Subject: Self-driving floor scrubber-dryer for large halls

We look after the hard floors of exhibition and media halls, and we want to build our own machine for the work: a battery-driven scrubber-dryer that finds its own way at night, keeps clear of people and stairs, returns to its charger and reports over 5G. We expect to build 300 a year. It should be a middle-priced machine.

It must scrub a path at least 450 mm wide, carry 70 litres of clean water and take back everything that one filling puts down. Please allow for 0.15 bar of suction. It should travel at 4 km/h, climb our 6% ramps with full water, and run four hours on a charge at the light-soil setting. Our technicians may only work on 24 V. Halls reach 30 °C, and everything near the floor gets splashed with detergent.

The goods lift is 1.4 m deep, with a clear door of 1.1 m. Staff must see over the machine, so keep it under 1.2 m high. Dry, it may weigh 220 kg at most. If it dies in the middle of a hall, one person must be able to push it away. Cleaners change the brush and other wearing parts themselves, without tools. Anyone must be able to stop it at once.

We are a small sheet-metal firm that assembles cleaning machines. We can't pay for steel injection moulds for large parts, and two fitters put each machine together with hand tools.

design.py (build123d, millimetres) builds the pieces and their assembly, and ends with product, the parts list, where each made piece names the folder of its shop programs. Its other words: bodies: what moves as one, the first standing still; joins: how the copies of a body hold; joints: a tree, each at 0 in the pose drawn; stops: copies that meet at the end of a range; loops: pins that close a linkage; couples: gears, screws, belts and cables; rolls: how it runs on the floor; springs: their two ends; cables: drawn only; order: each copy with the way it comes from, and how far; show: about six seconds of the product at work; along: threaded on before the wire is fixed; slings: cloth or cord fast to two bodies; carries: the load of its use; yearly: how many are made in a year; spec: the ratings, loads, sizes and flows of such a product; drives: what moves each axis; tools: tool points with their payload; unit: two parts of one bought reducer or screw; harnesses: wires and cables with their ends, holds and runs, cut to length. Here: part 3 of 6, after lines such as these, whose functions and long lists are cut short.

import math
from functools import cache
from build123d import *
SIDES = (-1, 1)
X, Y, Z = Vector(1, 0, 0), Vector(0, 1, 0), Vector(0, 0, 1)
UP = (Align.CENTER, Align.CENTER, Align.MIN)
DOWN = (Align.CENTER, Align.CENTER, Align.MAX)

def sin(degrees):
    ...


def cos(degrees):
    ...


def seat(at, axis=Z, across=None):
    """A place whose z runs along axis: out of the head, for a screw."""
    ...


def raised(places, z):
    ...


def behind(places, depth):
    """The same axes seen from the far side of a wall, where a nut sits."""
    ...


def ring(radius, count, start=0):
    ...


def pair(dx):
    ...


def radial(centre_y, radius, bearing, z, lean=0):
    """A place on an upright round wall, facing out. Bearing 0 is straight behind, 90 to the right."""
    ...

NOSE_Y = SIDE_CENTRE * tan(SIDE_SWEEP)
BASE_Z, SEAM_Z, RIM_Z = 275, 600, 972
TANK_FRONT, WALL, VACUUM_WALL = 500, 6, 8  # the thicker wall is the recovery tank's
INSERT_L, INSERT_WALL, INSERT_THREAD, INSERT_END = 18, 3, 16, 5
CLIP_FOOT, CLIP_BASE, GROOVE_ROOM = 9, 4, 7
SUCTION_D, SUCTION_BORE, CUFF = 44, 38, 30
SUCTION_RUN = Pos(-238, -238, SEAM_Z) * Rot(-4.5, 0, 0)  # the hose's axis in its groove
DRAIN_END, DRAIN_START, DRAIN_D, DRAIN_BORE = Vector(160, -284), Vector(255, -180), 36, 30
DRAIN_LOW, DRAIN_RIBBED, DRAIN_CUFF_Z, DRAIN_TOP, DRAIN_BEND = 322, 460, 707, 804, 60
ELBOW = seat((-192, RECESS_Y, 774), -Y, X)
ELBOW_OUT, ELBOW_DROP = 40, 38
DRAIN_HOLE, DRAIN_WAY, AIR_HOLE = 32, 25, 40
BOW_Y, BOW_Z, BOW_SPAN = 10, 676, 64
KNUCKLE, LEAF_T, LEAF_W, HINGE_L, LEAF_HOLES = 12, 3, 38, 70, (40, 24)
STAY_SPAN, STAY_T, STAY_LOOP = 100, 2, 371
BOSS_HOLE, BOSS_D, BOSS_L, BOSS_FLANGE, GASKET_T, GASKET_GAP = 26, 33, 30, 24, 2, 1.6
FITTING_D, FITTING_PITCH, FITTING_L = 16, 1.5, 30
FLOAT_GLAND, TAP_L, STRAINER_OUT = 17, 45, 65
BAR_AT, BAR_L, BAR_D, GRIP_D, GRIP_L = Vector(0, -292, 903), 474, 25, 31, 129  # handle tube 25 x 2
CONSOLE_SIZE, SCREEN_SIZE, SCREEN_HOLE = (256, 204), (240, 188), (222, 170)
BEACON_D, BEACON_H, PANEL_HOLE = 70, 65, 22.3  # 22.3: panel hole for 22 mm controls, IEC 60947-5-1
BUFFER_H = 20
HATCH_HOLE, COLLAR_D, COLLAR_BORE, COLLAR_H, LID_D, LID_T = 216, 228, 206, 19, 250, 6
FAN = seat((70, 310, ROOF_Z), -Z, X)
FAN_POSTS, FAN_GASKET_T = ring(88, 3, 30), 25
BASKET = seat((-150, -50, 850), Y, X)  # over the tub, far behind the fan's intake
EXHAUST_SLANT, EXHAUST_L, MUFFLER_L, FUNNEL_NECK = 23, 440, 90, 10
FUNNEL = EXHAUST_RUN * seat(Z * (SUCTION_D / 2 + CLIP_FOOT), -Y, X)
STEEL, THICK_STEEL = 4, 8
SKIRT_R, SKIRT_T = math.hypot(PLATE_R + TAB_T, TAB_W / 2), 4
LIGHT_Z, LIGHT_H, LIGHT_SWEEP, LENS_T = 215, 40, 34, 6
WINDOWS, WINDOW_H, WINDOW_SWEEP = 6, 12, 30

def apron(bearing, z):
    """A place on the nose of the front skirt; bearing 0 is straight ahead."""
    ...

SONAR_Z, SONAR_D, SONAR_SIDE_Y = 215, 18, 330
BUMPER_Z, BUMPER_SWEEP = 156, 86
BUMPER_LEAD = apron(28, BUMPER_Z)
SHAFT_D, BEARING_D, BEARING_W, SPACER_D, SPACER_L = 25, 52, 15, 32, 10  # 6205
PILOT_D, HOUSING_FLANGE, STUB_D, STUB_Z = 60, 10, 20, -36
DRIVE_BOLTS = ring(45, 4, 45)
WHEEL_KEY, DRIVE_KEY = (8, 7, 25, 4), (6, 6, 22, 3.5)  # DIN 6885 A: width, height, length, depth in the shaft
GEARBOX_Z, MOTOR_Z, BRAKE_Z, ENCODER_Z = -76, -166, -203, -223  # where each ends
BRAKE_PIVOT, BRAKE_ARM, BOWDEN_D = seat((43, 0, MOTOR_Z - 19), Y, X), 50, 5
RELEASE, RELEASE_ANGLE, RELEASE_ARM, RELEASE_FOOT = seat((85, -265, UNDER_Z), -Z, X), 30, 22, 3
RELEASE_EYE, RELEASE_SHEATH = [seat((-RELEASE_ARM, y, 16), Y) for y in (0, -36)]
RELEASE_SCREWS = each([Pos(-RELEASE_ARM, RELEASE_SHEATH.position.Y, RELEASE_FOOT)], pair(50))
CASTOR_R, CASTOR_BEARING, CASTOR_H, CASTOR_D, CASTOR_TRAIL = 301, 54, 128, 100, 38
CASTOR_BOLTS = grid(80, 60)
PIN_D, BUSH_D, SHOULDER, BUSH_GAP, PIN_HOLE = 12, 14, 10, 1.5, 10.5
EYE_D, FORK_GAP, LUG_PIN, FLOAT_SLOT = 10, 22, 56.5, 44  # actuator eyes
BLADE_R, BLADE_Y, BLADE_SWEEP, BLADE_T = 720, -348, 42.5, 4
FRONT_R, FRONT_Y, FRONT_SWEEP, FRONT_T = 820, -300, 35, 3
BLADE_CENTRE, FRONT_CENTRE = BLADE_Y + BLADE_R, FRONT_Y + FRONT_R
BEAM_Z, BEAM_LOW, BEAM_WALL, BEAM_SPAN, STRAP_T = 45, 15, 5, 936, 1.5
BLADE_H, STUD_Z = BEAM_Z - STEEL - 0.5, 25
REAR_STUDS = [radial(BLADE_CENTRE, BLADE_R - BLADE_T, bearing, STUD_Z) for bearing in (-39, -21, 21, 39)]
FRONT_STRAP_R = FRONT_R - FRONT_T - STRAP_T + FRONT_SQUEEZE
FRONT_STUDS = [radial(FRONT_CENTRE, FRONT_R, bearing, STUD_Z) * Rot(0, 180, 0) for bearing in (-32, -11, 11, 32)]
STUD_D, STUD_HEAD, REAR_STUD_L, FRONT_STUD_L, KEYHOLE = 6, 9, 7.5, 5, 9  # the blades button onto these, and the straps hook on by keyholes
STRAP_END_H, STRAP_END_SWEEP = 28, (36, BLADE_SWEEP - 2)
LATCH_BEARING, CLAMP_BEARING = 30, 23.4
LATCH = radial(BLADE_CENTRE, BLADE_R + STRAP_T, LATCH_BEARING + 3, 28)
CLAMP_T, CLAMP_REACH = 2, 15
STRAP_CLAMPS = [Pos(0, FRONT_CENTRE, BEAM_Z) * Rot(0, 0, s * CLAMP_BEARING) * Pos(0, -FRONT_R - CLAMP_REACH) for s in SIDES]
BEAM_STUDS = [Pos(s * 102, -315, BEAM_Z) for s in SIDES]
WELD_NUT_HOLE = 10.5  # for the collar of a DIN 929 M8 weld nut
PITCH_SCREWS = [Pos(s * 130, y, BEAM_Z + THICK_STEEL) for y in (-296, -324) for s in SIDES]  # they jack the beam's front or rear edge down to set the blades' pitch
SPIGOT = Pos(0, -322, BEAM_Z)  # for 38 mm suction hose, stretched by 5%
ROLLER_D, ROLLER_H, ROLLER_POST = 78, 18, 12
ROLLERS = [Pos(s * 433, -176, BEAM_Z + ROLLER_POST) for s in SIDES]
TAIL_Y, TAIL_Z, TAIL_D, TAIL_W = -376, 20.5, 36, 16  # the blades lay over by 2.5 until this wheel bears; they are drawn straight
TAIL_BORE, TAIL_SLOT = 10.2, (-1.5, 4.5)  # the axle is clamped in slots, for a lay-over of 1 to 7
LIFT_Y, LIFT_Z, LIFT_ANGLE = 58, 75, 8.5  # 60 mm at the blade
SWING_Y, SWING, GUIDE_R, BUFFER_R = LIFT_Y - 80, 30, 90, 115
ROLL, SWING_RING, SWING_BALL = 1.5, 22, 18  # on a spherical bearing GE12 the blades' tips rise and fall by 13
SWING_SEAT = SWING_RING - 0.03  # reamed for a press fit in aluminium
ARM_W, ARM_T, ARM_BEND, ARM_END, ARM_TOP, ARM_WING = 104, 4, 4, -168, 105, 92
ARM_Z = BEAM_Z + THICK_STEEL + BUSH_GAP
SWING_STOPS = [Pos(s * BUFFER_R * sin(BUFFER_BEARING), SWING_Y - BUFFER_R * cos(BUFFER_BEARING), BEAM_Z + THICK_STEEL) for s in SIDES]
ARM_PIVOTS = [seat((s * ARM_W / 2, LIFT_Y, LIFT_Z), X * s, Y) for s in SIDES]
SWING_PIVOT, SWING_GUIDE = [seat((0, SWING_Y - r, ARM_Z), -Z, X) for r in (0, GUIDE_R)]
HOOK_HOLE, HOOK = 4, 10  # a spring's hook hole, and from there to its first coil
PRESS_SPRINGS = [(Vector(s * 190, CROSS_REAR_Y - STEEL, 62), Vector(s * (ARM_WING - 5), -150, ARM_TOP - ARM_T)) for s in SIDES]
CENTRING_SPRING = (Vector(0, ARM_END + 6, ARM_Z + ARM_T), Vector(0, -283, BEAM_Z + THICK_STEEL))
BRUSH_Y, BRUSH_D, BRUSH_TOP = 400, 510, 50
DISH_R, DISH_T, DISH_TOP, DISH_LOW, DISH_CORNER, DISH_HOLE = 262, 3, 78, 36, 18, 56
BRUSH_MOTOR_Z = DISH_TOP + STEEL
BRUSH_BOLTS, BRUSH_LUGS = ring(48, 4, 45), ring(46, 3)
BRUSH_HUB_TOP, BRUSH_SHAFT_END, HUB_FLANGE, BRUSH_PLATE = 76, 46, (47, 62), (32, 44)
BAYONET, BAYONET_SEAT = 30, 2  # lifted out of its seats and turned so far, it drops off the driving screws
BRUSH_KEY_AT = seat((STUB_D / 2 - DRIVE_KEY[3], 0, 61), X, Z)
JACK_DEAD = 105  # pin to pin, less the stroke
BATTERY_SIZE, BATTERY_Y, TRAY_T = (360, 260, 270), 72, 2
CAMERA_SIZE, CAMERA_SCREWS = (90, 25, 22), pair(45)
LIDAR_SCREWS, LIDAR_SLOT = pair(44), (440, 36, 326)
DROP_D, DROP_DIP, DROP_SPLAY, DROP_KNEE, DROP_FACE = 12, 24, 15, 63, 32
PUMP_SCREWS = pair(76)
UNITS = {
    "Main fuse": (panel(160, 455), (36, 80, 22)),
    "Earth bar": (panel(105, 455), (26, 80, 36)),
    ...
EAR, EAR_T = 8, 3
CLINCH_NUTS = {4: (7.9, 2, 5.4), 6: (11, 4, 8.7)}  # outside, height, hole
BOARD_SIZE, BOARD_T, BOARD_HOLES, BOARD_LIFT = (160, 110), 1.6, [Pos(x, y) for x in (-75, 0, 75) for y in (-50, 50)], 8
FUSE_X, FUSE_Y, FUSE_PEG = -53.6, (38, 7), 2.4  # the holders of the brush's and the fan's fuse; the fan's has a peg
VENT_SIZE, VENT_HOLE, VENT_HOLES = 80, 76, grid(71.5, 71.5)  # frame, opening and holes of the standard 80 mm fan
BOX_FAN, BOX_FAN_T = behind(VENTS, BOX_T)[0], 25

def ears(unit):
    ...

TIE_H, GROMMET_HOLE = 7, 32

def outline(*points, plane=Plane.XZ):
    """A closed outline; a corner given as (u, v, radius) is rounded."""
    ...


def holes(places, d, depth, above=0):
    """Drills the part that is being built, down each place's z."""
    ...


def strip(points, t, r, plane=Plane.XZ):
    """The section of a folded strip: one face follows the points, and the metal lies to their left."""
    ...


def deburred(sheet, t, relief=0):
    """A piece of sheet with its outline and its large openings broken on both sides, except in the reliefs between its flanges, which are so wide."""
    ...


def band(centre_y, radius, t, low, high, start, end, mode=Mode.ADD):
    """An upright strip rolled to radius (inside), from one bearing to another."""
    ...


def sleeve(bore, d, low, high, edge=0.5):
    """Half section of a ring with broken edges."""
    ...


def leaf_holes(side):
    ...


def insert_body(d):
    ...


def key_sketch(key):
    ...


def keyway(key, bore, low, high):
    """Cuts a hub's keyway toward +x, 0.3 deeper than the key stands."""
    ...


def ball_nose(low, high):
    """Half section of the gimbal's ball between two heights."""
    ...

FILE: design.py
# ---------------------------------------------------------------- Squeegee


def make_squeegee_arm():
    """A hat section behind, cut down in front to pass under the motors."""
    half, low = ARM_W / 2, ARM_Z + 20
    with BuildPart() as arm:
        hat = [(-ARM_WING, ARM_TOP - ARM_T), (-half, ARM_TOP - ARM_T), (-half, ARM_Z), (half, ARM_Z), (half, ARM_TOP - ARM_T), (ARM_WING, ARM_TOP - ARM_T)]
        extrude(strip(hat, ARM_T, ARM_BEND, Plane.XZ.offset(-ARM_END)), LIFT_Y + 16 - ARM_END, dir=Y)
        edge = [(ARM_END + 44, 2 * ARM_TOP), (ARM_END + 44, ARM_TOP - 12, 3), (-66, low, 30), (LIFT_Y - 40, low, 20), (LIFT_Y - 14, LIFT_Z + 14, 12), (LIFT_Y + 16, LIFT_Z + 14, 10), (LIFT_Y + 16, 0), (2 * LIFT_Y, 0), (2 * LIFT_Y, 2 * ARM_TOP)]
        extrude(outline(*edge, plane=Plane.YZ), 2 * ARM_WING, both=True, mode=Mode.SUBTRACT)
        holes(ARM_PIVOTS + [SWING_PIVOT, SWING_GUIDE], PIN_HOLE, ARM_T)
        holes([seat(hook, -Z) for _, hook in PRESS_SPRINGS], HOOK_HOLE, ARM_T)
        holes([seat(CENTRING_SPRING[0])], HOOK_HOLE, 2 * ARM_T)
    return arm.part


def swing_plate_sheet():
    stop, stud, rear = SWING_STOPS[1].position, BEAM_STUDS[1].position, -333
    half = [(20, SWING_Y + 20, 15), (stop.X + 20, stop.Y + 4, 13), (58, -140, 30), (50, -240, 40), (stud.X + 42, -284, 20), (stud.X + 42, rear + 1, 8), (28, rear, 4), (28, SPIGOT.position.Y + 28, 24)]
    with BuildPart() as plate:
        with BuildSketch(Plane.XY.offset(BEAM_Z)):
            add(outline(*half, *[(-x, *rest) for x, *rest in half[::-1]], plane=Plane.XY))
            SlotArc(Edge.make_circle(GUIDE_R, Plane((0, SWING_Y)), 270 - SWING - 3, 270 + SWING + 3), PIN_D + 0.6, mode=Mode.SUBTRACT)
            with Locations(*[(s * stud.X, stud.Y - 15) for s in SIDES]):
                SlotCenterToCenter(30, 8.5, rotation=90, mode=Mode.SUBTRACT)  # open slots: the beam pulls off if it snags
            fillet([v for v in vertices() if abs(abs(v.X) - stud.X) < 5 and v.Y < rear + 2], 2)
        extrude(amount=THICK_STEEL)
        holes([SWING_PIVOT], SWING_SEAT, 0, SHOULDER)
        holes(SWING_STOPS + PITCH_SCREWS, 6, THICK_STEEL)
        holes([seat(CENTRING_SPRING[1])], HOOK_HOLE, 2 * THICK_STEEL)
    return plate.part


def make_swing_plate():
    return deburred(swing_plate_sheet(), THICK_STEEL)


def beam_top_sheet():
    with BuildPart() as top:
        with BuildSketch(Plane.XY.offset(BEAM_Z)):
            with Locations((0, BLADE_CENTRE)):
                Circle(BLADE_R)
            with Locations((0, FRONT_CENTRE)):
                Circle(FRONT_R - FRONT_T, mode=Mode.SUBTRACT)
            Rectangle(BEAM_SPAN, -2 * BLADE_Y + 10, mode=Mode.INTERSECT)
            with Locations(*[(place.position.X, place.position.Y) for place in ROLLERS]):
                Circle(19)
            with Locations((0, (BLADE_Y + TAIL_Y) / 2 - 3)):
                RectangleRounded(TAIL_W + 19, BLADE_Y - TAIL_Y + 20, 5)
            with Locations((0, TAIL_Y - 4)):
                RectangleRounded(TAIL_W + 1, 32, 1, mode=Mode.SUBTRACT)
        extrude(amount=-STEEL)
        holes([SPIGOT], SUCTION_BORE - 4, STEEL)
        holes(BEAM_STUDS + STRAP_CLAMPS, WELD_NUT_HOLE, STEEL)
        holes(raised(ROLLERS, -ROLLER_POST), 11, STEEL)
    return top.part


def make_beam_top():
    return deburred(beam_top_sheet(), STEEL)


def make_beam_rear_wall():
    with BuildPart() as wall:
        band(BLADE_CENTRE, BLADE_R - BLADE_T - BEAM_WALL, BEAM_WALL, BEAM_LOW, BEAM_Z - STEEL, 2 - BLADE_SWEEP, BLADE_SWEEP - 2)
        holes(REAR_STUDS, 5, BEAM_WALL + 1, 1)
    return wall.part


def make_beam_front_wall():
    with BuildPart() as wall:
        band(FRONT_CENTRE, FRONT_R, BEAM_WALL, BEAM_LOW, BEAM_Z - STEEL, 1 - FRONT_SWEEP, FRONT_SWEEP - 1)
        holes(FRONT_STUDS, 5, BEAM_WALL + 1, 1)
    return wall.part


def make_rear_blade():
    with BuildPart() as blade:
        band(BLADE_CENTRE, BLADE_R - BLADE_T, BLADE_T, 0, BLADE_H, -BLADE_SWEEP, BLADE_SWEEP)
        holes(REAR_STUDS, STUD_D + 0.5, 1, 2 * BLADE_T)
        for s in SIDES:  # the ends slant
            end = Plane(radial(BLADE_CENTRE, BLADE_R, s * BLADE_SWEEP, BLADE_H))
            extrude(outline((s, 4 - BLADE_H), (s, 1), (-s * 16, 1), plane=end), 2 * BLADE_T, both=True, mode=Mode.SUBTRACT)
    return blade.part


def make_front_blade():
    with BuildPart() as blade:
        band(FRONT_CENTRE, FRONT_R - FRONT_T, FRONT_T, 0, BLADE_H, -FRONT_SWEEP, FRONT_SWEEP)
        holes(FRONT_STUDS, STUD_D + 0.5, 1, 2 * FRONT_T)
        with Locations(*[radial(FRONT_CENTRE, FRONT_R, 6 * k, 0) for k in range(-5, 6)]):
            Box(6, 20, 4 * FRONT_T, mode=Mode.SUBTRACT)  # water enters by these slots
    return blade.part


def keyholes(studs):
    """A keyhole at each stud, with its wide end along the stud's x."""
    with BuildSketch(*[Plane(stud) for stud in studs]) as sketch:
        SlotCenterPoint((KEYHOLE / 2, 0), (0.25, 0), STUD_D + 0.5)
        with Locations((KEYHOLE, 0)):
            Circle(STUD_HEAD / 2 + 0.5)
    return sketch.sketch


def rear_strap(start, end, radius=BLADE_R, low=BEAM_LOW + 1, high=BLADE_H):
    """The latch draws both straps toward itself, onto the narrow ends of their keyholes."""
    studs = [stud * Rot(0, 0, 180 * (stud.position.X > LATCH.position.X)) for stud in REAR_STUDS]
    with BuildPart() as strap:
        band(BLADE_CENTRE, radius, STRAP_T, low, high, start, end)
        extrude(keyholes(studs), 2 * REAR_STUD_L, mode=Mode.SUBTRACT)
    return strap.part


def long_strap_sheet():
    return rear_strap(2 - BLADE_SWEEP, LATCH_BEARING - 0.3)


def make_long_strap():
    return deburred(long_strap_sheet(), STRAP_T)


def make_short_strap():
    return rear_strap(LATCH_BEARING + 0.3, BLADE_SWEEP - 2)


def make_strap_end():
    """Doubles a strap where it hooks on."""
    return rear_strap(*STRAP_END_SWEEP, BLADE_R + STRAP_T, STUD_Z - STRAP_END_H / 2, STUD_Z + STRAP_END_H / 2)


def front_strap_sheet():
    with BuildPart() as strap:
        band(FRONT_CENTRE, FRONT_STRAP_R, STRAP_T, BEAM_LOW + 1, BLADE_H, 1 - FRONT_SWEEP, FRONT_SWEEP - 1)
        extrude(keyholes(FRONT_STUDS), 2 * FRONT_STUD_L, mode=Mode.SUBTRACT)
    return strap.part


def make_front_strap():
    return deburred(front_strap_sheet(), STRAP_T)


def make_strap_clamp():
    """Under each outer knob. As the knob draws it down, its flared toe wedges the front strap into its blade."""
    half = 15
    y = CLAMP_REACH + FRONT_R - math.sqrt(FRONT_STRAP_R**2 - half**2)
    with BuildPart() as clamp:
        extrude(strip([(-12, 0), (y, 0), (y, -15), (y + 4, -26)], CLAMP_T, CLAMP_T, Plane.YZ), half, both=True)
        holes([Pos(0, 0, CLAMP_T)], 8.2, CLAMP_T)
    return clamp.part


def make_suction_spigot():
    with BuildPart() as spigot:
        r, high = AIR_HOLE / 2, CUFF + 2
        revolve(outline((r - 3, 0), (r, 0), (r, high - 5), (r - 1.5, high), (r - 3, high)))
    return spigot.part


def make_roller_post():
    with BuildPart() as post:
        revolve(outline((4, -ROLLER_POST), (14, -ROLLER_POST), (14, -1), (13, 0), (4, 0)))
    return post.part


def make_end_roller():
    bore, r, top = PIN_D / 2 + 0.1, ROLLER_D / 2, ROLLER_H + 0.5
    with BuildPart() as roller:
        revolve(outline((bore, 0.5), (r, 0.5, 4), (r, top, 4), (12, top), (11, top - 1), (11, SHOULDER - 0.5), (bore, SHOULDER - 0.5)))
    return roller.part


def make_roller_sleeve():
    """The roller turns on it, under its flange; a knob clamps it to the post."""
    bore, r, top = 4.2, PIN_D / 2, SHOULDER + 2
    with BuildPart() as sleeve_part:
        revolve(outline((bore, 0), (r, 0), (r, SHOULDER), (9, SHOULDER), (9, top), (bore, top)))
    return sleeve_part.part


def make_tail_lug():
    with BuildPart() as lug:
        extrude(outline((-11, -10, 9), (11, -10, 9), (11, BEAM_Z - STEEL - TAIL_Z), (-11, BEAM_Z - STEEL - TAIL_Z), plane=Plane.YZ), STEEL, dir=X)
        with BuildSketch(Plane.YZ):
            with Locations((0, sum(TAIL_SLOT) / 2)):
                Rectangle(6.6, TAIL_SLOT[1] - TAIL_SLOT[0] + 6.6)  # keeps the axle's square neck from turning; the line etched beside it, which marks the axle's height, isn't drawn
        extrude(amount=STEEL, mode=Mode.SUBTRACT)
    return lug.part


def make_tail_wheel():
    with BuildPart() as wheel:
        revolve(outline((TAIL_BORE / 2, -TAIL_W / 2), (TAIL_D / 2, -TAIL_W / 2, 4), (TAIL_D / 2, TAIL_W / 2, 4), (TAIL_BORE / 2, TAIL_W / 2)))
    return wheel.part


# ---------------------------------------------------------------- Circuit boards


def bare_board():
    with BuildPart() as board:
        with BuildSketch():
            Rectangle(*BOARD_SIZE)
            with Locations(*BOARD_HOLES):
                Circle(1.6, mode=Mode.SUBTRACT)
        extrude(amount=BOARD_T)
    return board.part


def make_power_board():
    with BuildPart() as board:
        add(bare_board())
        holes([Pos(FUSE_X, FUSE_Y[1], BOARD_T)], FUSE_PEG, BOARD_T)
    return board.part


def make_control_board():
    return bare_board()


# ---------------------------------------------------------------- Standard parts


def disc(d, low, high, mode=Mode.ADD):
    with Locations((0, 0, low)):
        Cylinder(d / 2, high - low, align=UP, mode=mode)


def hexagon(flats, low, high, mode=Mode.ADD):
    extrude(outline(*[(flats / 2 / cos(30) * cos(60 * k), flats / 2 / cos(30) * sin(60 * k)) for k in range(6)], plane=Plane.XY.offset(low)), high - low, dir=Z, mode=mode)


def block(w, h, low, high, radius=3, mode=Mode.ADD):
    corners = [(x * w / 2, y * h / 2, radius) for x, y in ((-1, -1), (1, -1), (1, 1), (-1, 1))]
    add(extrude(outline(*corners, plane=Plane.XY.offset(low)), high - low, dir=Z, mode=Mode.PRIVATE), mode=mode)


CAP_HEADS = {4: (7, 4, 3), 8: (13, 8, 6)}  # ISO 4762: head, its height, key

BUTTON_HEADS = {3: (5.7, 1.65, 2), 4: (7.6, 2.2, 2.5), 6: (10.5, 3.3, 4)}  # ISO 7380
NUTS = {4: (7, 5), 6: (10, 7), 8: (13, 9.2), 10: (16, 11.4), 16: (24, 19.6)}


@cache
def make_cap_screw(d, length):
    head, high, key = CAP_HEADS[d]
    with BuildPart() as screw:
        revolve(outline((0, -length), (0.4 * d, -length), (d / 2, 0.1 * d - length), (d / 2, 0), (head / 2, 0), (head / 2, high, 0.1 * d), (0, high)))
        hexagon(key, 0.45 * high, high, Mode.SUBTRACT)
    return screw.part


@cache
def make_button_screw(d, length):
    head, high, key = BUTTON_HEADS[d]
    with BuildPart() as screw:
        revolve(outline((0, -length), (0.4 * d, -length), (d / 2, 0.1 * d - length), (d / 2, 0), (head / 2, 0), (head / 2, high, 0.8 * high), (0, high)))
        hexagon(key, 0.4 * high, high, Mode.SUBTRACT)
    return screw.part


def make_low_screw():
    with BuildPart() as screw:  # M6 x 12; its head stays clear of the tank's floor
        revolve(outline((0, -12), (2.4, -12), (3, -11.4), (3, 0), (5, 0), (5, 1.5, 0.5), (0, 1.5)))
        hexagon(3, -1, 1.5, Mode.SUBTRACT)
    return screw.part


@cache
def make_hex_bolt(length):
    with BuildPart() as bolt:  # M8
        disc(8, -length, 0)
        hexagon(13, 0, 5.3)
    return bolt.part


@cache
def make_shoulder_screw(d, length):
    """ISO 7379; the shoulder stands on z = 0."""
    thread, deep, head, high, key = {10: (8, 13, 16, 7, 5), 12: (10, 16, 18, 8, 6)}[d]
    with BuildPart() as screw:
        revolve(outline((0, -deep), (thread / 2 - 1, -deep), (thread / 2, 1 - deep), (thread / 2, 0), (d / 2, 0), (d / 2, length), (head / 2, length), (head / 2, length + high, 1), (0, length + high)))
        hexagon(key, length + 0.4 * high, length + high, Mode.SUBTRACT)
    return screw.part


def make_strap_screw(length):
    """A low-headed shoulder screw, M5; the shoulder stands on z = 0."""
    with BuildPart() as screw:
        revolve(outline((0, -BEAM_WALL), (2.5, -BEAM_WALL), (2.5, 0), (STUD_D / 2, 0), (STUD_D / 2, length), (STUD_HEAD / 2, length), (STUD_HEAD / 2, length + 2.5, 1.5), (0, length + 2.5)))
        hexagon(3, length, length + 2.5, Mode.SUBTRACT)
    return screw.part


def make_set_screw():
    with BuildPart() as screw:  # M6 x 8
        revolve(outline((0, -8), (2.4, -8), (3, -7.4), (3, 0), (0, 0)))
        hexagon(3, -3, 0, Mode.SUBTRACT)
    return screw.part


def make_weld_nut():
    with BuildPart() as nut:  # M8
        hexagon(14, 0, 6.5)
        disc(WELD_NUT_HOLE - 0.1, -0.9, 0)
        Hole(4)
    return nut.part


@cache
def make_lock_nut(d):
    flats, high = NUTS[d]
    with BuildPart() as nut:
        hexagon(flats, 0, 0.75 * high)
        disc(0.9 * flats, 0, high)
        Hole(d / 2)
    return nut.part


@cache
def make_nut(d, flats, high):
    with BuildPart() as nut:
        hexagon(flats, 0, high)
        Hole(d / 2)
    return nut.part


@cache
def make_ring(bore, d, high):
    with BuildPart() as part:
        disc(d, 0, high)
        Hole(bore / 2)
    return part.part


@cache
def make_bearing_ring(bore, d):
    with BuildPart() as part:
        revolve(sleeve(bore, d, 0, BEARING_W, 0.6))
    return part.part


@cache
def make_insert(d):
    with BuildPart() as insert:
        add(insert_body(d))
        disc(d, -INSERT_THREAD, 0, Mode.SUBTRACT)
    return insert.part


def make_clinch_nut(d):
    outside, high, shank = CLINCH_NUTS[d]
    with BuildPart() as nut:
        disc(outside, 0, high)
        disc(shank, -0.9, 0)
        Hole(d / 2)
    return nut.part


def make_bush():
    with BuildPart() as bush:
        disc(20, BUSH_GAP - 1, BUSH_GAP)
        disc(BUSH_D, BUSH_GAP, BUSH_GAP + THICK_STEEL)
        Hole(PIN_D / 2 + 0.04)
    return bush.part


def make_swing_bush():
    with BuildPart() as bush:
        Cylinder(SWING_RING / 2, 7)
        Sphere(SWING_BALL / 2 + 0.03, mode=Mode.SUBTRACT)
    return bush.part


def make_swing_ball():
    with BuildPart() as ball:
        Sphere(SWING_BALL / 2)
        Cylinder(SWING_BALL, SHOULDER, mode=Mode.INTERSECT)
        Hole(PIN_D / 2 + 0.04)
    return ball.part


def make_key(key):
    with BuildPart() as part:
        extrude(key_sketch(key), key[1])
    return part.part


CLEVIS_GRIP = FORK_GAP + 2 * STEEL + 0.3


def make_clevis_pin():
    r = EYE_D / 2
    with BuildPart() as pin:
        groove = [(r, -CLEVIS_GRIP - 1.05), (4, -CLEVIS_GRIP - 1.05), (4, -CLEVIS_GRIP), (r, -CLEVIS_GRIP)]
        revolve(outline((0, -35), (r - 1, -35), (r, -34), *groove, (r, 0), (8, 0), (8, 3, 1), (0, 3)))
    return pin.part


def make_e_clip():
    with BuildPart() as clip:
        disc(16, 0, 1)
        Hole(4)
        Box(10, 6.6, 1, align=(Align.MIN, Align.CENTER, Align.MIN), mode=Mode.SUBTRACT)
    return clip.part


def make_buffer():
    with BuildPart() as buffer:
        disc(20, 0, BUFFER_H)
        disc(6, -10, 0)
        disc(6, BUFFER_H - 9, BUFFER_H, Mode.SUBTRACT)
    return buffer.part


def make_star_knob():
    with BuildPart() as knob:
        with BuildSketch(Plane.XY.offset(13)):
            Circle(20)
            with PolarLocations(22, 7):
                Circle(5.5, mode=Mode.SUBTRACT)
            fillet(vertices(), 3)
        extrude(amount=13)
        fillet(knob.edges().group_by(Axis.Z)[-1], 2)
        disc(14, 0, 13)
        disc(8, -20, 0)
    return knob.part


def make_coach_bolt():
    with BuildPart() as bolt:  # M6 x 35, with a short square neck
        revolve(outline((0, -35), (2.4, -35), (3, -34.4), (3, 0), (8, 0), (8, 3.5, 3), (0, 3.5)))
        Box(6, 6, STEEL - 0.5, align=DOWN)
    return bolt.part


def make_clamping_lever():
    with BuildPart() as lever:  # M6; its arm points along y
        disc(14, 0, 22)
        extrude(outline((0, 12), (42, 20, 3), (42, 28, 3), (0, 22), plane=Plane.YZ), 4, both=True)
        disc(6, 0, 12, Mode.SUBTRACT)
    return lever.part


def make_spring(hooks, d, wire):
    """The coils of a tension spring, as fitted between its two hook holes."""
    with BuildPart() as spring:  # its two hooks reach on to the holes and aren't drawn
        disc(d, 0, (hooks[1] - hooks[0]).length - 2 * HOOK)
        Hole(d / 2 - wire)
    return spring.part


PRESS_COIL, CENTRING_COIL = (10, 1.6), (14, 1.6)  # outside, wire


def make_press_spring():
    return make_spring(PRESS_SPRINGS[0], *PRESS_COIL)


def make_centring_spring():
    return make_spring(CENTRING_SPRING, *CENTRING_COIL)


def make_hinge_leaf(side):
    """The leaves lie on z = 0 and the pin runs along x; the leaf at -y carries the pin and the outer knuckles."""
    third = HINGE_L / 3
    with BuildPart() as leaf:
        with Locations((0, side * LEAF_W / 2, 0)):
            Box(HINGE_L, LEAF_W, LEAF_T, align=UP)
        fillet(leaf.edges().filter_by(Axis.Z).group_by(Axis.Y)[-(side > 0)], 5)
        with Locations(seat(Z * KNUCKLE / 2, X)):
            Cylinder(KNUCKLE / 2, HINGE_L)
            with Locations(*[(0, 0, third * k) for k in (SIDES if side > 0 else (0,))]):
                Box(KNUCKLE + 3, KNUCKLE + 3, third + 0.2, mode=Mode.SUBTRACT)
            Cylinder(3 + 0.05 * (side > 0), HINGE_L, mode=Mode.SUBTRACT if side > 0 else Mode.ADD)
        holes(raised(leaf_holes(side), LEAF_T), 7, LEAF_T)  # ISO 273 coarse, for the scatter of the tanks' inserts
    return leaf.part


def make_bow_handle():
    half = BOW_SPAN / 2
    with BuildPart() as handle:
        with BuildLine(Plane.XZ):
            bow = ThreePointArc((12 - half, 0), (0, 30), (half - 12, 0))
        with BuildSketch(Plane((12 - half, 0, 0), z_dir=((bow % 0).X, 0, (bow % 0).Y))):
            Circle(5)
        sweep()
        split(bisect_by=Plane.XY.offset(3))
        block(BOW_SPAN + 18, 18, 0, 4, 8)
        holes(raised(pair(BOW_SPAN), 4), 6.6, 4)
    return handle.part


def make_grip():
    with BuildPart() as grip:
        revolve(outline((0, 0), (BAR_D / 2 - 0.4, 0), (BAR_D / 2 - 0.4, 3 - GRIP_L), (GRIP_D / 2 + 1.5, 3 - GRIP_L, 1), (GRIP_D / 2 + 1.5, 24 - GRIP_L), (GRIP_D / 2, 28 - GRIP_L), (GRIP_D / 2, 3, 2), (0, 3)))
    return grip.part


def make_stay():
    """Webbing: it hangs slack in the bay while the tank is shut."""
    half = STAY_SPAN / 2
    with BuildPart() as stay:
        extrude(strip([(-half - 14, 0), (20 - half, 0), (20 - half, STAY_LOOP), (half - 20, STAY_LOOP), (half - 20, 0), (half + 14, 0)], STAY_T, 8), 12.5, both=True)
        holes(raised(pair(STAY_SPAN), STAY_T), 6.2, STAY_T)
    return stay.part


def make_latch():
    with BuildPart() as latch:  # shut past centre, as one piece
        block(40, 18, 0, 2)
        extrude(outline((-20, 1), (6, 1), (30, 8), (30, 10), (-20, 12, 4)), 7, both=True)  # lever
        with BuildSketch(Plane.XY.offset(3)):  # bail
            with Locations((-31, 0)):
                RectangleRounded(62, 21, 4)
                RectangleRounded(57, 14, 2, mode=Mode.SUBTRACT)
        extrude(amount=2.5)
    return latch.part


def make_catch():
    with BuildPart() as catch:
        extrude(outline((-16, 0), (6, 0), (6, 10, 2), (-4, 10), (-4, 8.5), (-1.5, 8.5), (-1.5, 2), (-16, 2)), 5, both=True)
    return catch.part


def make_lid_catch_pillar():
    with BuildPart() as pillar:
        hexagon(14, 0, LID_T - 0.2)
        disc(6, -10, LID_T + 8)
        disc(11, LID_T + 6.1, LID_T + 8)
    return pillar.part


def make_lid_catch():
    """A turn button; its ramped edges draw the lid down."""
    with BuildPart() as button:
        with BuildSketch(Plane.XY.offset(LID_T)):
            SlotCenterPoint((0, -12), (0, 0), 18)
            Circle(3.1, mode=Mode.SUBTRACT)
        extrude(amount=6)
        chamfer(button.faces().sort_by(Axis.Z)[0].outer_wire().edges(), 3)
    return button.part


def make_release_base():
    with BuildPart() as base:
        with Locations((-RELEASE_ARM, -16)):
            block(70, 60, 0, RELEASE_FOOT, 6)
        with Locations((-RELEASE_ARM, RELEASE_SHEATH.position.Y)):
            block(14, 12, 0, 23)
        revolve(outline((0, 0), (10, 0), (10, 10.9), (4, 10.9), (4, 21.1), (7, 21.1), (7, 24, 2), (0, 24)))
        with Locations(Pos(-40, -10), Rot(0, 0, -RELEASE_ANGLE) * Pos(13, -10)):
            disc(6, 0, 21)  # the lever's stops
        holes([RELEASE_SHEATH], BOWDEN_D + 0.2, 8, 8)
        holes(RELEASE_SCREWS, 6.6, RELEASE_FOOT)
    return base.part


def make_release_lever():
    with BuildPart() as lever:
        with BuildSketch(Plane.XY.offset(11)):
            SlotCenterPoint((-45, 0), (15, 0), 14)
            Circle(4.1, mode=Mode.SUBTRACT)
        extrude(amount=10)
        holes([RELEASE_EYE], BOWDEN_D + 0.2, 8, 8)
    return lever.part


def make_tie_mount():
    """An M6 stud with a bridge for a cable tie."""
    with BuildPart() as mount:
        block(16, 10, 0, TIE_H, 2)
        with Locations((0, 0, TIE_H / 2)):
            Box(6, 10, 2.5, mode=Mode.SUBTRACT)
        disc(6, -5.5, 0)
    return mount.part


def make_grommet(t):
    r = GROMMET_HOLE / 2
    with BuildPart() as grommet:
        revolve(outline((r - 3, 2.5, 2), (r + 3, 2.5, 2), (r + 3, 0), (r, 0), (r, -t), (r + 3, -t), (r + 3, -t - 2.5, 2), (r - 3, -t - 2.5, 2)))
    return grommet.part


# ---------------------------------------------------------------- Hoses and plumbing


def tube(path, bore, sizes):
    """A hose along path; sizes: (distance along it, outside diameter)."""
    frames = [Plane(path @ 0, z_dir=path % 0)]
    for s, _ in sizes[1:]:
        way, across = path % (s / path.length), frames[-1].x_dir
        frames.append(Plane(path @ (s / path.length), across - way * across.dot(way), way))
    outside = Solid.make_loft([Wire.make_circle(d / 2, frame) for frame, (_, d) in zip(frames, sizes)], ruled=True)
    inside = Solid.make_loft([Wire.make_circle(bore / 2, frame) for frame in frames[:2] + frames[3:-3:2] + frames[-2:]], ruled=True)
    with BuildPart() as hose:
        add(outside)
        add(inside, mode=Mode.SUBTRACT)
    return hose.part


def ribs(start, end, d):
    count = 2 * round((end - start) / 11)
    return [(start + (end - start) * k / count, d - 3 * (k % 2)) for k in range(count + 1)]


def route(*points):
    """A smooth way through (point, direction) pairs."""
    with BuildLine() as way:
        for (a, u), (b, v) in zip(points, points[1:]):
            a, b = Vector(a), Vector(b)
            Bezier(a, a + Vector(u).normalized() * (b - a).length * 0.36, b - Vector(v).normalized() * (b - a).length * 0.36, b)
    return way.wire()


ELBOW_MOUTH = (ELBOW * Pos(0, -ELBOW_DROP, ELBOW_OUT)).position


def make_suction_hose():
    down = -Plane(SUCTION_RUN).z_dir
    groove = [((SUCTION_RUN * Pos(0, 0, z - SEAM_Z)).position, down) for z in (565, 304)]
    # The loop's depth holds the slack for the squeegee's swing to the right
    loop = [((-256, -284, 225), (-0.25, -0.35, -1)), ((-233, -242, 85), (1, 0.15, -0.7)), ((-152, -262, 80), (1, -1, 0.5)), ((-85, -340, 138), (1, -0.3, 0.3))]
    foot = [(SPIGOT.position + Z * z, -Z) for z in (CUFF + 4, 4)]
    path = route((ELBOW_MOUTH, -Z), (ELBOW_MOUTH - Z * CUFF, -Z), ((-222, -250, 642), (-0.6, 0.2, -1)), *groove, *loop, *foot)
    cuff, end = SUCTION_D + 4, path.length
    return tube(path, SUCTION_BORE, [(0, cuff), (CUFF, cuff), *ribs(CUFF + 3, end - CUFF - 3, SUCTION_D), (end - CUFF, cuff), (end, cuff)])


def make_riser_hose():
    start, end = (ELBOW * Pos(0, 0, -VACUUM_WALL - 1)).position, (BASKET * Pos(0, 0, 25)).position
    path = route((start, Y), (start + Y * 22, Y), (end - Y * 30, Y), (end, Y))
    return tube(path, SUCTION_BORE, [(s, SUCTION_D) for s in (0, *range(22, int(path.length) - 40, 8), path.length - 30, path.length)])


def make_fan_hose():
    start, end = Plane(FAN * FAN_MOUTH).offset(MUFFLER_L), Plane(FUNNEL)
    path = route((start.origin, start.z_dir), (start.offset(25).origin, start.z_dir), (end.offset(80).origin, -end.z_dir), (end.origin, -end.z_dir))
    return tube(path, SUCTION_BORE, [(s, SUCTION_D) for s in (0, *range(25, int(path.length) - 85, 8), path.length - 80, path.length)])


def make_drain_hose():
    with BuildLine() as way:
        FilletPolyline(DRAIN_START + Z * (SEAM_Z - 5), DRAIN_START + Z * DRAIN_LOW, DRAIN_END + Z * DRAIN_LOW, DRAIN_END + Z * DRAIN_TOP, radius=DRAIN_BEND)
    path = way.wire()
    end, plain = path.length, DRAIN_D - 2
    ribbed, cuff = end - DRAIN_TOP + DRAIN_RIBBED, end - DRAIN_TOP + DRAIN_CUFF_Z
    return tube(path, DRAIN_BORE, [(0, DRAIN_D), *ribs(SEAM_Z - DRAIN_RIBBED, ribbed, DRAIN_D), (ribbed + 5, plain), (cuff - 5, plain), (cuff, SUCTION_D), (end, SUCTION_D)])


def make_drain_plug():
    with BuildPart() as plug:
        revolve(outline((0, -18), (DRAIN_BORE / 2 - 1, -18), (DRAIN_BORE / 2 + 0.8, -15), (DRAIN_BORE / 2 + 0.8, 0), (SUCTION_D / 2, 0), (SUCTION_D / 2, 12, 2), (0, 12)))
    return plug.part


def make_hose_clip(d):
    with BuildPart() as clip:
        with BuildSketch(Plane.XZ):
            Rectangle(13, CLIP_FOOT + 2, align=(Align.CENTER, Align.MIN))
            with Locations((0, CLIP_FOOT + d / 2)):
                Circle(d / 2 + 3)
                with PolarLocations(d / 2 + 2.5, 2, 28, 248):
                    Circle(2.8)
                Circle(d / 2, mode=Mode.SUBTRACT)
                Rectangle(0.88 * d, d, align=(Align.CENTER, Align.MIN), mode=Mode.SUBTRACT)
        extrude(amount=10, both=True)
        disc(11, CLIP_BASE, d / 2, Mode.SUBTRACT)
        disc(6.6, 0, CLIP_BASE, Mode.SUBTRACT)
    return clip.part


def make_band_clamp(d, key=False):
    """A worm-drive band; with key it is tightened by a thumb plate."""
    with BuildPart() as clamp:
        Cylinder(d / 2 + 0.6, 12)
        with Locations(seat((0, -d / 2 - 4, 0), -X, Z)):
            disc(8.4, -8, 8)
            disc(6, 8, 38 if key else 12)
            if key:
                with Locations((0, 0, 44)):
                    Box(22, 2, 16)
        Hole(d / 2)
    return clamp.part


def make_ear_clamp(d):
    with BuildPart() as clamp:
        with BuildSketch():
            for t, mode in ((0.6, Mode.ADD), (0, Mode.SUBTRACT)):
                Circle(d / 2 + t, mode=mode)
                RectangleRounded(5 + 2 * t, d / 2 + 3 + t, 1 + t, align=(Align.CENTER, Align.MAX), mode=mode)
        extrude(amount=3.5, both=True)
    return clamp.part


def make_elbow():
    with BuildPart() as elbow:
        with BuildLine():
            FilletPolyline((0, 0, 5), (0, 0, ELBOW_OUT), (0, -ELBOW_DROP, ELBOW_OUT), radius=30)
        with BuildSketch(Plane.XY.offset(5)):
            Circle(SUCTION_D / 2 + 3)
            Circle(SUCTION_BORE / 2 - 2, mode=Mode.SUBTRACT)
        sweep()
        revolve(outline((SUCTION_BORE / 2 - 2, -28), (SUCTION_BORE / 2 - 0.5, -28), (AIR_HOLE / 2, -24), (AIR_HOLE / 2, 0), (29, 0), (29, 5, 2), (SUCTION_BORE / 2 - 2, 5)))
        with BuildSketch(Plane((0, -ELBOW_DROP, ELBOW_OUT), z_dir=-Y)):
            Circle(SUCTION_BORE / 2)
            Circle(SUCTION_BORE / 2 - 2, mode=Mode.SUBTRACT)
        extrude(amount=CUFF - 2)
    return elbow.part


def make_basket():
    with BuildPart() as basket:
        revolve(outline((SUCTION_D / 2 - 0.6, 0), (35, 0, 4), (35, 100, 4), (0, 100), (0, 98.5), (33.5, 98.5), (33.5, 15), (SUCTION_D / 2 - 0.6, 15)))
        with Locations((0, 0, 57)):
            with PolarLocations(34, 9, 10, 180):  # in the lower half only, so that the water falls into the tub
                Box(6, 6.35, 70, mode=Mode.SUBTRACT)
    return basket.part


SHUTOFF_REACH, SHUTOFF_SEAT, BALL_D = 66, 74, 46


def make_shutoff():
    """Standpipe and return bend; if the level switch fails, the ball floats up in the cage against the mouth."""
    with BuildPart() as shutoff:
        with BuildLine(Plane.XZ):
            Line((0, 0), (0, SHUTOFF_SEAT))
            CenterArc((-SHUTOFF_REACH / 2, SHUTOFF_SEAT), SHUTOFF_REACH / 2, 0, 180)
        with BuildSketch():
            Circle(21)
            Circle(17, mode=Mode.SUBTRACT)
        sweep()
        revolve(outline((17, -VACUUM_WALL - 4), (AIR_HOLE / 2, -VACUUM_WALL - 4), (AIR_HOLE / 2, 0), (28, 0), (28, 4), (17, 4)))
        with Locations((-SHUTOFF_REACH, 0, 0)):
            disc(BALL_D + 8, 3, SHUTOFF_SEAT)
            disc(BALL_D + 3, 5, SHUTOFF_SEAT - 2, Mode.SUBTRACT)
            disc(34, 5, SHUTOFF_SEAT, Mode.SUBTRACT)
            with Locations((0, 0, SHUTOFF_SEAT / 2)):
                with PolarLocations(BALL_D / 2 + 3, 10):
                    Box(6, 9, SHUTOFF_SEAT - 16, mode=Mode.SUBTRACT)
    return shutoff.part


def make_ball():
    with BuildPart() as ball:
        Sphere(BALL_D / 2)
    return ball.part


def make_float_switch():
    """Its float, a flap on a level stem, passes the thread, so it is fitted from outside."""
    with BuildPart() as switch:
        hexagon(24, 0, 9)
        disc(10, 9, FLOAT_GLAND)
        disc(FITTING_D, -FITTING_L, 0)
        disc(7, -45, 0)
        block(10, 11, -68, -40, 2)
    return switch.part


FAN_MOUTH = Rot(0, 0, 20) * seat((-90, -45, 58), -X, Y)


def make_fan():
    """Three stages with a tangential outlet; its flange hangs on the rubber mounts."""
    z = BUFFER_H
    with BuildPart() as fan:
        revolve(outline((22, z - 3), (72, z - 3), (72, z + 85, 8), (45, z + 95), (45, z + 185, 10), (0, z + 185), (0, z + 55), (22, z + 55)))
        with Locations(*FAN_POSTS):
            with Locations((-9, 0, z)):
                Box(38, 20, 3, align=UP)
        holes(raised(FAN_POSTS, z + 3), 6.6, 3)
        with Locations(FAN_MOUTH):
            disc(44, -85, 20)
            disc(38, -90, 20, Mode.SUBTRACT)
        disc(120, z + 25, z + 55, Mode.SUBTRACT)
    return fan.part


def make_muffler():
    bore, barb = SUCTION_BORE / 2 - 2, SUCTION_BORE / 2 + 0.7
    with BuildPart() as muffler:  # its can and foam lining are drawn as one solid
        revolve(outline((22, 0), (26, 0), (35, 20), (35, MUFFLER_L, 6), (barb, MUFFLER_L), (barb, MUFFLER_L + 22), (bore, MUFFLER_L + 22), (bore, 20), (22, 20)))
    return muffler.part


def make_tap():
    with BuildPart() as tap:
        disc(FITTING_D, -FITTING_L, 0)
        hexagon(27, 0, 8)
        hexagon(25, 8, TAP_L)
        with Locations((0, 22, 25)):
            Box(10, 20, 10)
            with Locations((0, 8, 0)):
                Box(8, 8, 32)
        disc(10, -FITTING_L, TAP_L, Mode.SUBTRACT)
        disc(21, TAP_L - 12, TAP_L, Mode.SUBTRACT)  # G1/2
    return tap.part


def make_strainer():
    """Its bowl lies on the thread's axis, and unscrews downward."""
    with BuildPart() as strainer:
        disc(21, TAP_L - 11, TAP_L)
        revolve(outline((0, TAP_L), (14, TAP_L), (22, TAP_L + 8), (22, STRAINER_OUT + 16), (19, STRAINER_OUT + 16), (18, STRAINER_OUT + 46, 8), (0, STRAINER_OUT + 46)))
        with Locations(seat(Z * STRAINER_OUT, -X)):
            disc(16, 0, 36)
    return strainer.part


COCK_PLUG = seat(Z * 60, -X, Z)


def make_drain_cock():
    with BuildPart() as cock:
        revolve(outline((0, -WALL), (BOSS_HOLE / 2, -WALL), (BOSS_HOLE / 2, 0), (17, 0), (17, 80), (13, 84), (13, 110), (0, 110)))
        Hole(9.5)
        holes([COCK_PLUG], 26.1, 12.1, 20)
    return cock.part


def make_cock_plug():
    """Drawn shut; a quarter turn brings its bore in line."""
    with BuildPart() as plug:
        disc(26, -12, 17.5)
        block(6, 20, 17.5, 30, 2)
        holes([seat((0, 0, 0), Y)], 19, 20, 20)
    return plug.part


PUMP_PORT = Vector(0, -35, 33)


def make_pump():
    """Motor along y; the head has its inlet toward -x, and a G1/4 outlet toward +x."""
    with BuildPart() as pump:
        block(92, 30, 0, 4, 6)
        with Locations(seat(PUMP_PORT, Y)):
            disc(60, -20, 20)
            disc(48, 20, 85)
        Box(36, 30, 14, align=UP)
        with Locations(seat(PUMP_PORT, X)):
            disc(18, -38, 40)
            disc(13, 30, 40, Mode.SUBTRACT)
        holes(raised(PUMP_SCREWS, 4), 6.6, 4)
    return pump.part


def make_valve():
    with BuildPart() as valve:
        disc(13, -9, 0)
        disc(18, 0, 50)
        block(26, 26, 8, 38)
        with Locations(seat(Z * 23, X)):
            disc(28, 13, 46)
    return valve.part


NOZZLE_PORT = seat((-22, 0, 16), -X)


def make_nozzle():
    with BuildPart() as nozzle:
        disc(10, -10, 0)
        hexagon(15, 0, 8)
        disc(14, 8, 24)
        with Locations(NOZZLE_PORT):
            disc(13, -22, 0)
            disc(5, -22, 0, Mode.SUBTRACT)
        disc(5, -10, 19, Mode.SUBTRACT)
    return nozzle.part


# ---------------------------------------------------------------- Drives and castors


def make_gearbox():
    with BuildPart() as case:
        block(84, 84, -STEEL - 16, -STEEL, 6)
        disc(80, GEARBOX_Z, -STEEL)
        block(80, 80, GEARBOX_Z, GEARBOX_Z + 12, 6)
        disc(PILOT_D, -STEEL, -2)
        disc(40.2, GEARBOX_Z + 20, -STEEL, Mode.SUBTRACT)
        disc(32, -STEEL, 0, Mode.SUBTRACT)
        Hole(7.1)
        holes(raised(DRIVE_BOLTS, -STEEL), 8, 14)
    return case.part


def make_gearbox_output():
    with BuildPart() as output:
        disc(40, GEARBOX_Z + 20.1, -STEEL - 0.1)
        disc(STUB_D, STUB_Z - 2, 0, Mode.SUBTRACT)
        keyway(DRIVE_KEY, STUB_D, STUB_Z - 2, 0)
    return output.part


def make_motor_stator():
    with BuildPart() as stator:
        block(80, 80, GEARBOX_Z - 10, GEARBOX_Z, 6)
        disc(76, MOTOR_Z, GEARBOX_Z)
        with Locations((42, 0, MOTOR_Z + 40)):
            Box(14, 24, 30)  # cable outlet
        disc(41, MOTOR_Z + 12, GEARBOX_Z - 12, Mode.SUBTRACT)
        disc(14.1, MOTOR_Z, GEARBOX_Z, Mode.SUBTRACT)
    return stator.part


def make_motor_rotor():
    with BuildPart() as rotor:
        disc(40, MOTOR_Z + 12.2, GEARBOX_Z - 12.2)
        disc(14, MOTOR_Z + 0.2, GEARBOX_Z + 19.9)
        disc(10, ENCODER_Z + 4, MOTOR_Z + 1)
        disc(56, MOTOR_Z - 10.5, MOTOR_Z - 5.2)  # brake disc
        disc(30, BRAKE_Z - 9, BRAKE_Z - 7)  # code wheel
    return rotor.part


def make_brake():
    with BuildPart() as brake:
        revolve(sleeve(11, 76, BRAKE_Z, MOTOR_Z, 1))
        disc(58, MOTOR_Z - 10.7, MOTOR_Z - 5, Mode.SUBTRACT)
        with Locations(BRAKE_PIVOT * Pos(-2, 0)):  # fork and pin of the release lever
            block(16, 14, 4.1, 8)
            block(16, 14, -8, -4.1)
        with Locations(BRAKE_PIVOT):
            disc(4, -8, 8)
    return brake.part


def make_brake_lever():
    with BuildPart() as lever:  # the cam by which it lifts the brake's armature isn't drawn
        with BuildSketch():
            SlotCenterPoint((BRAKE_ARM / 2 + 2, 0), (0, 0), 9)
            Circle(2.05, mode=Mode.SUBTRACT)
        extrude(amount=4, both=True)
        holes([seat(X * BRAKE_ARM, Y)], BOWDEN_D + 0.2, 5, 5)
    return lever.part


def make_encoder():
    with BuildPart() as encoder:
        disc(44, ENCODER_Z, BRAKE_Z)
        disc(36, ENCODER_Z + 3, BRAKE_Z, Mode.SUBTRACT)
    return encoder.part


BRUSH_GEAR_H, BRUSH_MOTOR_H = 78, 180


def make_brush_gearbox():
    z = BRUSH_MOTOR_Z
    with BuildPart() as case:
        revolve(outline((12.6, z - 3), (DISH_HOLE / 2, z - 3), (DISH_HOLE / 2, z), (58, z), (58, z + BRUSH_GEAR_H, 4), (0, z + BRUSH_GEAR_H), (0, z + 40.2), (30.2, z + 40.2), (30.2, z + 19.8), (12.6, z + 19.8)))
        holes(behind(BRUSH_BOLTS, -z), 8, 16)
    return case.part


def make_brush_motor():
    z = BRUSH_MOTOR_Z + BRUSH_GEAR_H
    with BuildPart() as motor:
        revolve(outline((0, z), (52, z), (52, z + BRUSH_MOTOR_H - 35), (55, z + BRUSH_MOTOR_H - 35), (55, z + BRUSH_MOTOR_H, 8), (0, z + BRUSH_MOTOR_H)))
    return motor.part


def make_brush_shaft():
    with BuildPart() as shaft:
        disc(STUB_D, BRUSH_SHAFT_END, BRUSH_HUB_TOP)
        disc(25, BRUSH_HUB_TOP, BRUSH_MOTOR_Z + 20)
        disc(60, BRUSH_MOTOR_Z + 20, BRUSH_MOTOR_Z + 40)  # planet carrier
        disc(8, BRUSH_SHAFT_END, BRUSH_SHAFT_END + 20, Mode.SUBTRACT)
        extrude(BRUSH_KEY_AT * key_sketch(DRIVE_KEY), DRIVE_KEY[1], mode=Mode.SUBTRACT)
    return shaft.part


def make_brush():
    """A moulded back with a ball socket, three keyholes and a water gutter, and its ring of bristles."""
    (low, high), lugs = BRUSH_PLATE, BRUSH_LUGS[0].position.X
    with BuildPart() as brush:  # the tufts are drawn as one solid
        gutter = [(125, BRUSH_TOP), (118, BRUSH_TOP - 7), (88, BRUSH_TOP - 7), (80, BRUSH_TOP)]
        revolve(outline((21, low), (140, low), (135, 0), (BRUSH_D / 2, 0), (240, low), (243, low), (243, BRUSH_TOP, 5), *gutter, (68, BRUSH_TOP), (64, high), (21, high)))
        revolve(ball_nose(low, high), mode=Mode.SUBTRACT)
        for lug in BRUSH_LUGS:  # the drive holds each screw against the closed end of its slot
            revolve(outline((-6.25, low), (6.25, low), (6.25, high), (-6.25, high), plane=Plane(lug * Plane.XZ.location)), revolution_arc=BAYONET, mode=Mode.SUBTRACT)
        holes(raised(BRUSH_LUGS, high), 12.6, high)
        holes(raised(BRUSH_LUGS, low + BAYONET_SEAT), 19, high)
        holes(raised(ring(lugs, len(BRUSH_LUGS), BAYONET), high), 18, high)
        holes(raised(ring(108, 12), BRUSH_TOP), 12, BRUSH_TOP)
    return brush.part


JACK_MOTOR = 38


def make_jack(stroke):
    """The head pin runs along x, the tube hangs down, and the motor lies ahead of it."""
    with BuildPart() as jack:
        with BuildSketch(Plane.XY.offset(-14)):
            SlotCenterPoint((0, JACK_MOTOR / 2), (0, JACK_MOTOR), 44)
        extrude(amount=-30)
        extrude(outline((-10, -15), (10, -15), (10, 10, 9), (-10, 10, 9), plane=Plane.YZ), FORK_GAP / 2 - 0.5, both=True)
        disc(33, 20 - JACK_DEAD - stroke, -44)
        with Locations((0, JACK_MOTOR, 0)):
            disc(36, -102, -44)
        disc(FORK_GAP - 0.8, -JACK_DEAD - stroke, -44, Mode.SUBTRACT)
        holes([seat((0, 0, 0), X)], EYE_D + 0.2, FORK_GAP, FORK_GAP)
    return jack.part


def make_jack_rod(stroke):
    with BuildPart() as rod:
        disc(FORK_GAP - 1, -10, JACK_DEAD + stroke - 44)
        holes([seat((0, 0, 0), X)], EYE_D + 0.05, FORK_GAP, FORK_GAP)
    return rod.part


CASTOR_AXLE = seat((0, -CASTOR_TRAIL, CASTOR_D / 2 - CASTOR_H), X, Y)


def make_castor_plate():
    with BuildPart() as plate:
        block(100, 85, -3, 0, 7.5)
        revolve(outline((0, -3), (23, -3), (29, -7.8), (6, -7.8), (6, -15.7), (9, -15.7), (6, -18.7), (0, -18.7)))
        holes(CASTOR_BOLTS, 9, 3)
    return plate.part


def make_castor_fork():
    _, y, z = CASTOR_AXLE.position
    with BuildPart() as fork:
        extrude(strip([(-22, -CASTOR_H), (-22, -15.5), (22, -15.5), (22, -CASTOR_H)], 2.5, 4), CASTOR_D, both=True)
        extrude(outline((-32, -12), (y - 16, z - 13, 11), (y + 10, z - 13, 11), (32, -23), (32, -12), plane=Plane.YZ), CASTOR_D, both=True, mode=Mode.INTERSECT)
        disc(60, -13, -8)
        disc(12.2, -20, 0, Mode.SUBTRACT)
        with Locations(CASTOR_AXLE):
            disc(10, -25, 25)
            disc(17, 24.5, 31)
            disc(17, -31, -24.5)
    return fork.part


def make_castor_wheel():
    half = [(5.1, 21.8), (11, 21.8), (11, 7), (33, 7), (36, 16), (CASTOR_D / 2, 16, 5)]
    with BuildPart() as wheel:
        revolve(outline(*[(r, -z, *rest) for r, z, *rest in half], *half[::-1]))
    return wheel.part


# ---------------------------------------------------------------- Electrical units


def make_battery():
    with BuildPart() as battery:
        Box(*BATTERY_SIZE, align=UP)
        fillet(battery.edges(), 6)
    return battery.part


def make_unit(name):
    w, h, deep = UNITS[name][1]
    with BuildPart() as unit:
        block(w, h, 0, deep)
        block(min(w, 60) - 8, h + 4 * EAR - 2, 0, EAR_T)
        holes(ears(name), 4.5, EAR_T)
    return unit.part


def make_box_fan():
    """The spokes that carry its motor are its finger guard."""
    with BuildPart() as fan:  # its blades aren't drawn
        block(VENT_SIZE, VENT_SIZE, 0, BOX_FAN_T)
        disc(VENT_HOLE, 0, BOX_FAN_T, Mode.SUBTRACT)
        disc(32, 5, BOX_FAN_T)
        with Locations(*raised(ring(27, 24), BOX_FAN_T)):
            Box(24, 1.2, 2, align=DOWN)
        holes(raised(VENT_HOLES, BOX_FAN_T), 4, BOX_FAN_T)
    return fan.part


def make_vent_filter():
    """Its slats shed water outwards. Its spigot centres it in the box's wall, and the fan on it."""
    bore, spigot, r, high = VENT_HOLE / 2 - 2, VENT_HOLE / 2 - 0.2, VENT_SIZE / 2, 15
    with BuildPart() as vent:  # its gasket, and the mat behind its clip-on louvre, aren't drawn
        with Locations((0, 0, high - 5)):
            with GridLocations(0, 8, 1, 9):
                Box(VENT_SIZE, 1.5, 12, rotation=(45, 0, 0))
        disc(VENT_HOLE, 0, high, Mode.INTERSECT)
        block(VENT_SIZE + 6, VENT_SIZE + 6, 0, EAR_T)
        disc(2 * bore, 0, EAR_T, Mode.SUBTRACT)
        revolve(outline((bore, -5), (spigot - 0.8, -5), (spigot, -4.2), (spigot, 0), (r, 0), (r, high - 1), (r - 1, high), (bore, high)))
        holes(raised(VENT_HOLES, EAR_T), 4.5, EAR_T)
    return vent.part


def make_screen():
    with BuildPart() as screen:
        block(*SCREEN_SIZE, 0, 3, 8)
        with Locations((0, -SCREEN_SIZE[1] / 2)):
            block(36, 14, 0, 4.5, 2)  # wake key
        block(SCREEN_HOLE[0] - 1, SCREEN_HOLE[1] - 5, -16, 0, 6)
    return screen.part


def make_beacon():
    with BuildPart() as beacon:
        revolve(outline((0, -16), (11, -16), (11, 0), (BEACON_D / 2, 0), (BEACON_D / 2, 10), (BEACON_D / 2 - 0.5, 10), (BEACON_D / 2 - 1, BEACON_H, 4), (0, BEACON_H)))
    return beacon.part


STOP_TRAVEL = 4


def make_stop_body():
    with BuildPart() as body:
        revolve(outline((0, -18), (11, -18), (11, 0), (20, 0), (20, 14, 2), (13, 20), (9.1, 20), (9.1, 10 - STOP_TRAVEL), (0, 10 - STOP_TRAVEL)))
    return body.part


def make_stop_head():
    with BuildPart() as head:
        revolve(outline((0, 10), (9, 10), (9, 25), (11, 25), (12, 37), (16, 41), (16, 47, 2), (0, 47)))
    return head.part


def make_key_switch():
    with BuildPart() as switch:
        revolve(outline((0, -40), (11, -40), (11, 0), (15, 0), (15, 12, 2), (9, 12), (9, 20), (0, 20)))
        extrude(outline((-4, 19), (4, 19), (11, 30, 4), (11, 46, 6), (-11, 46, 6), (-11, 30, 4), plane=Plane.YZ), 1.2, both=True)
    return switch.part


def make_led_strip():
    with BuildPart() as lamps:
        band(0, SKIRT_R - 5, 5, LIGHT_Z - 11, LIGHT_Z + 11, -WINDOW_SWEEP, WINDOW_SWEEP)
    return lamps.part


def make_lidar():
    with BuildPart() as lidar:
        block(60, 60, 0, 44, 6)
        revolve(outline((0, 44), (28, 44), (24, 76, 3), (0, 76)))
        holes(behind(LIDAR_SCREWS, 0), 4, 10)
    return lidar.part


def make_camera():
    w, h, deep = CAMERA_SIZE
    with BuildPart() as camera:
        block(w, h, 0, deep, 10)
        holes(behind(CAMERA_SCREWS, 0), 4, 10)
        holes([Pos(x, 0, deep) for x in (-25, 0, 25)], 10, 1)
    return camera.part

def make_sonar():
    with BuildPart() as sonar:
        revolve(outline((0, -20), (SONAR_D / 2, -20), (SONAR_D / 2, 0), (12, 0), (11, 2.5), (7.5, 2.5), (7.5, 2), (0, 2)))
    return sonar.part


def make_drop_sensor():
    with BuildPart() as sensor:
        disc(DROP_D, -35, 0)
        hexagon(17, 0, 8)
    return sensor.part


def make_bumper():
    face = Plane(apron(-BUMPER_SWEEP, BUMPER_Z))
    with BuildPart() as bumper:
        revolve(outline((0, -17), (22, -17, 12), (22, 17, 12), (0, 17), plane=Plane(face.origin, face.z_dir, -face.x_dir)), Axis(Y * NOSE_Y, Z), 2 * BUMPER_SWEEP)
        with Locations(BUMPER_LEAD):
            disc(8, -8, 2)
    return bumper.part


# ---------------------------------------------------------------- Assembly


def hooked(a, b):
    return seat(a + (b - a).normalized() * HOOK, b - a)
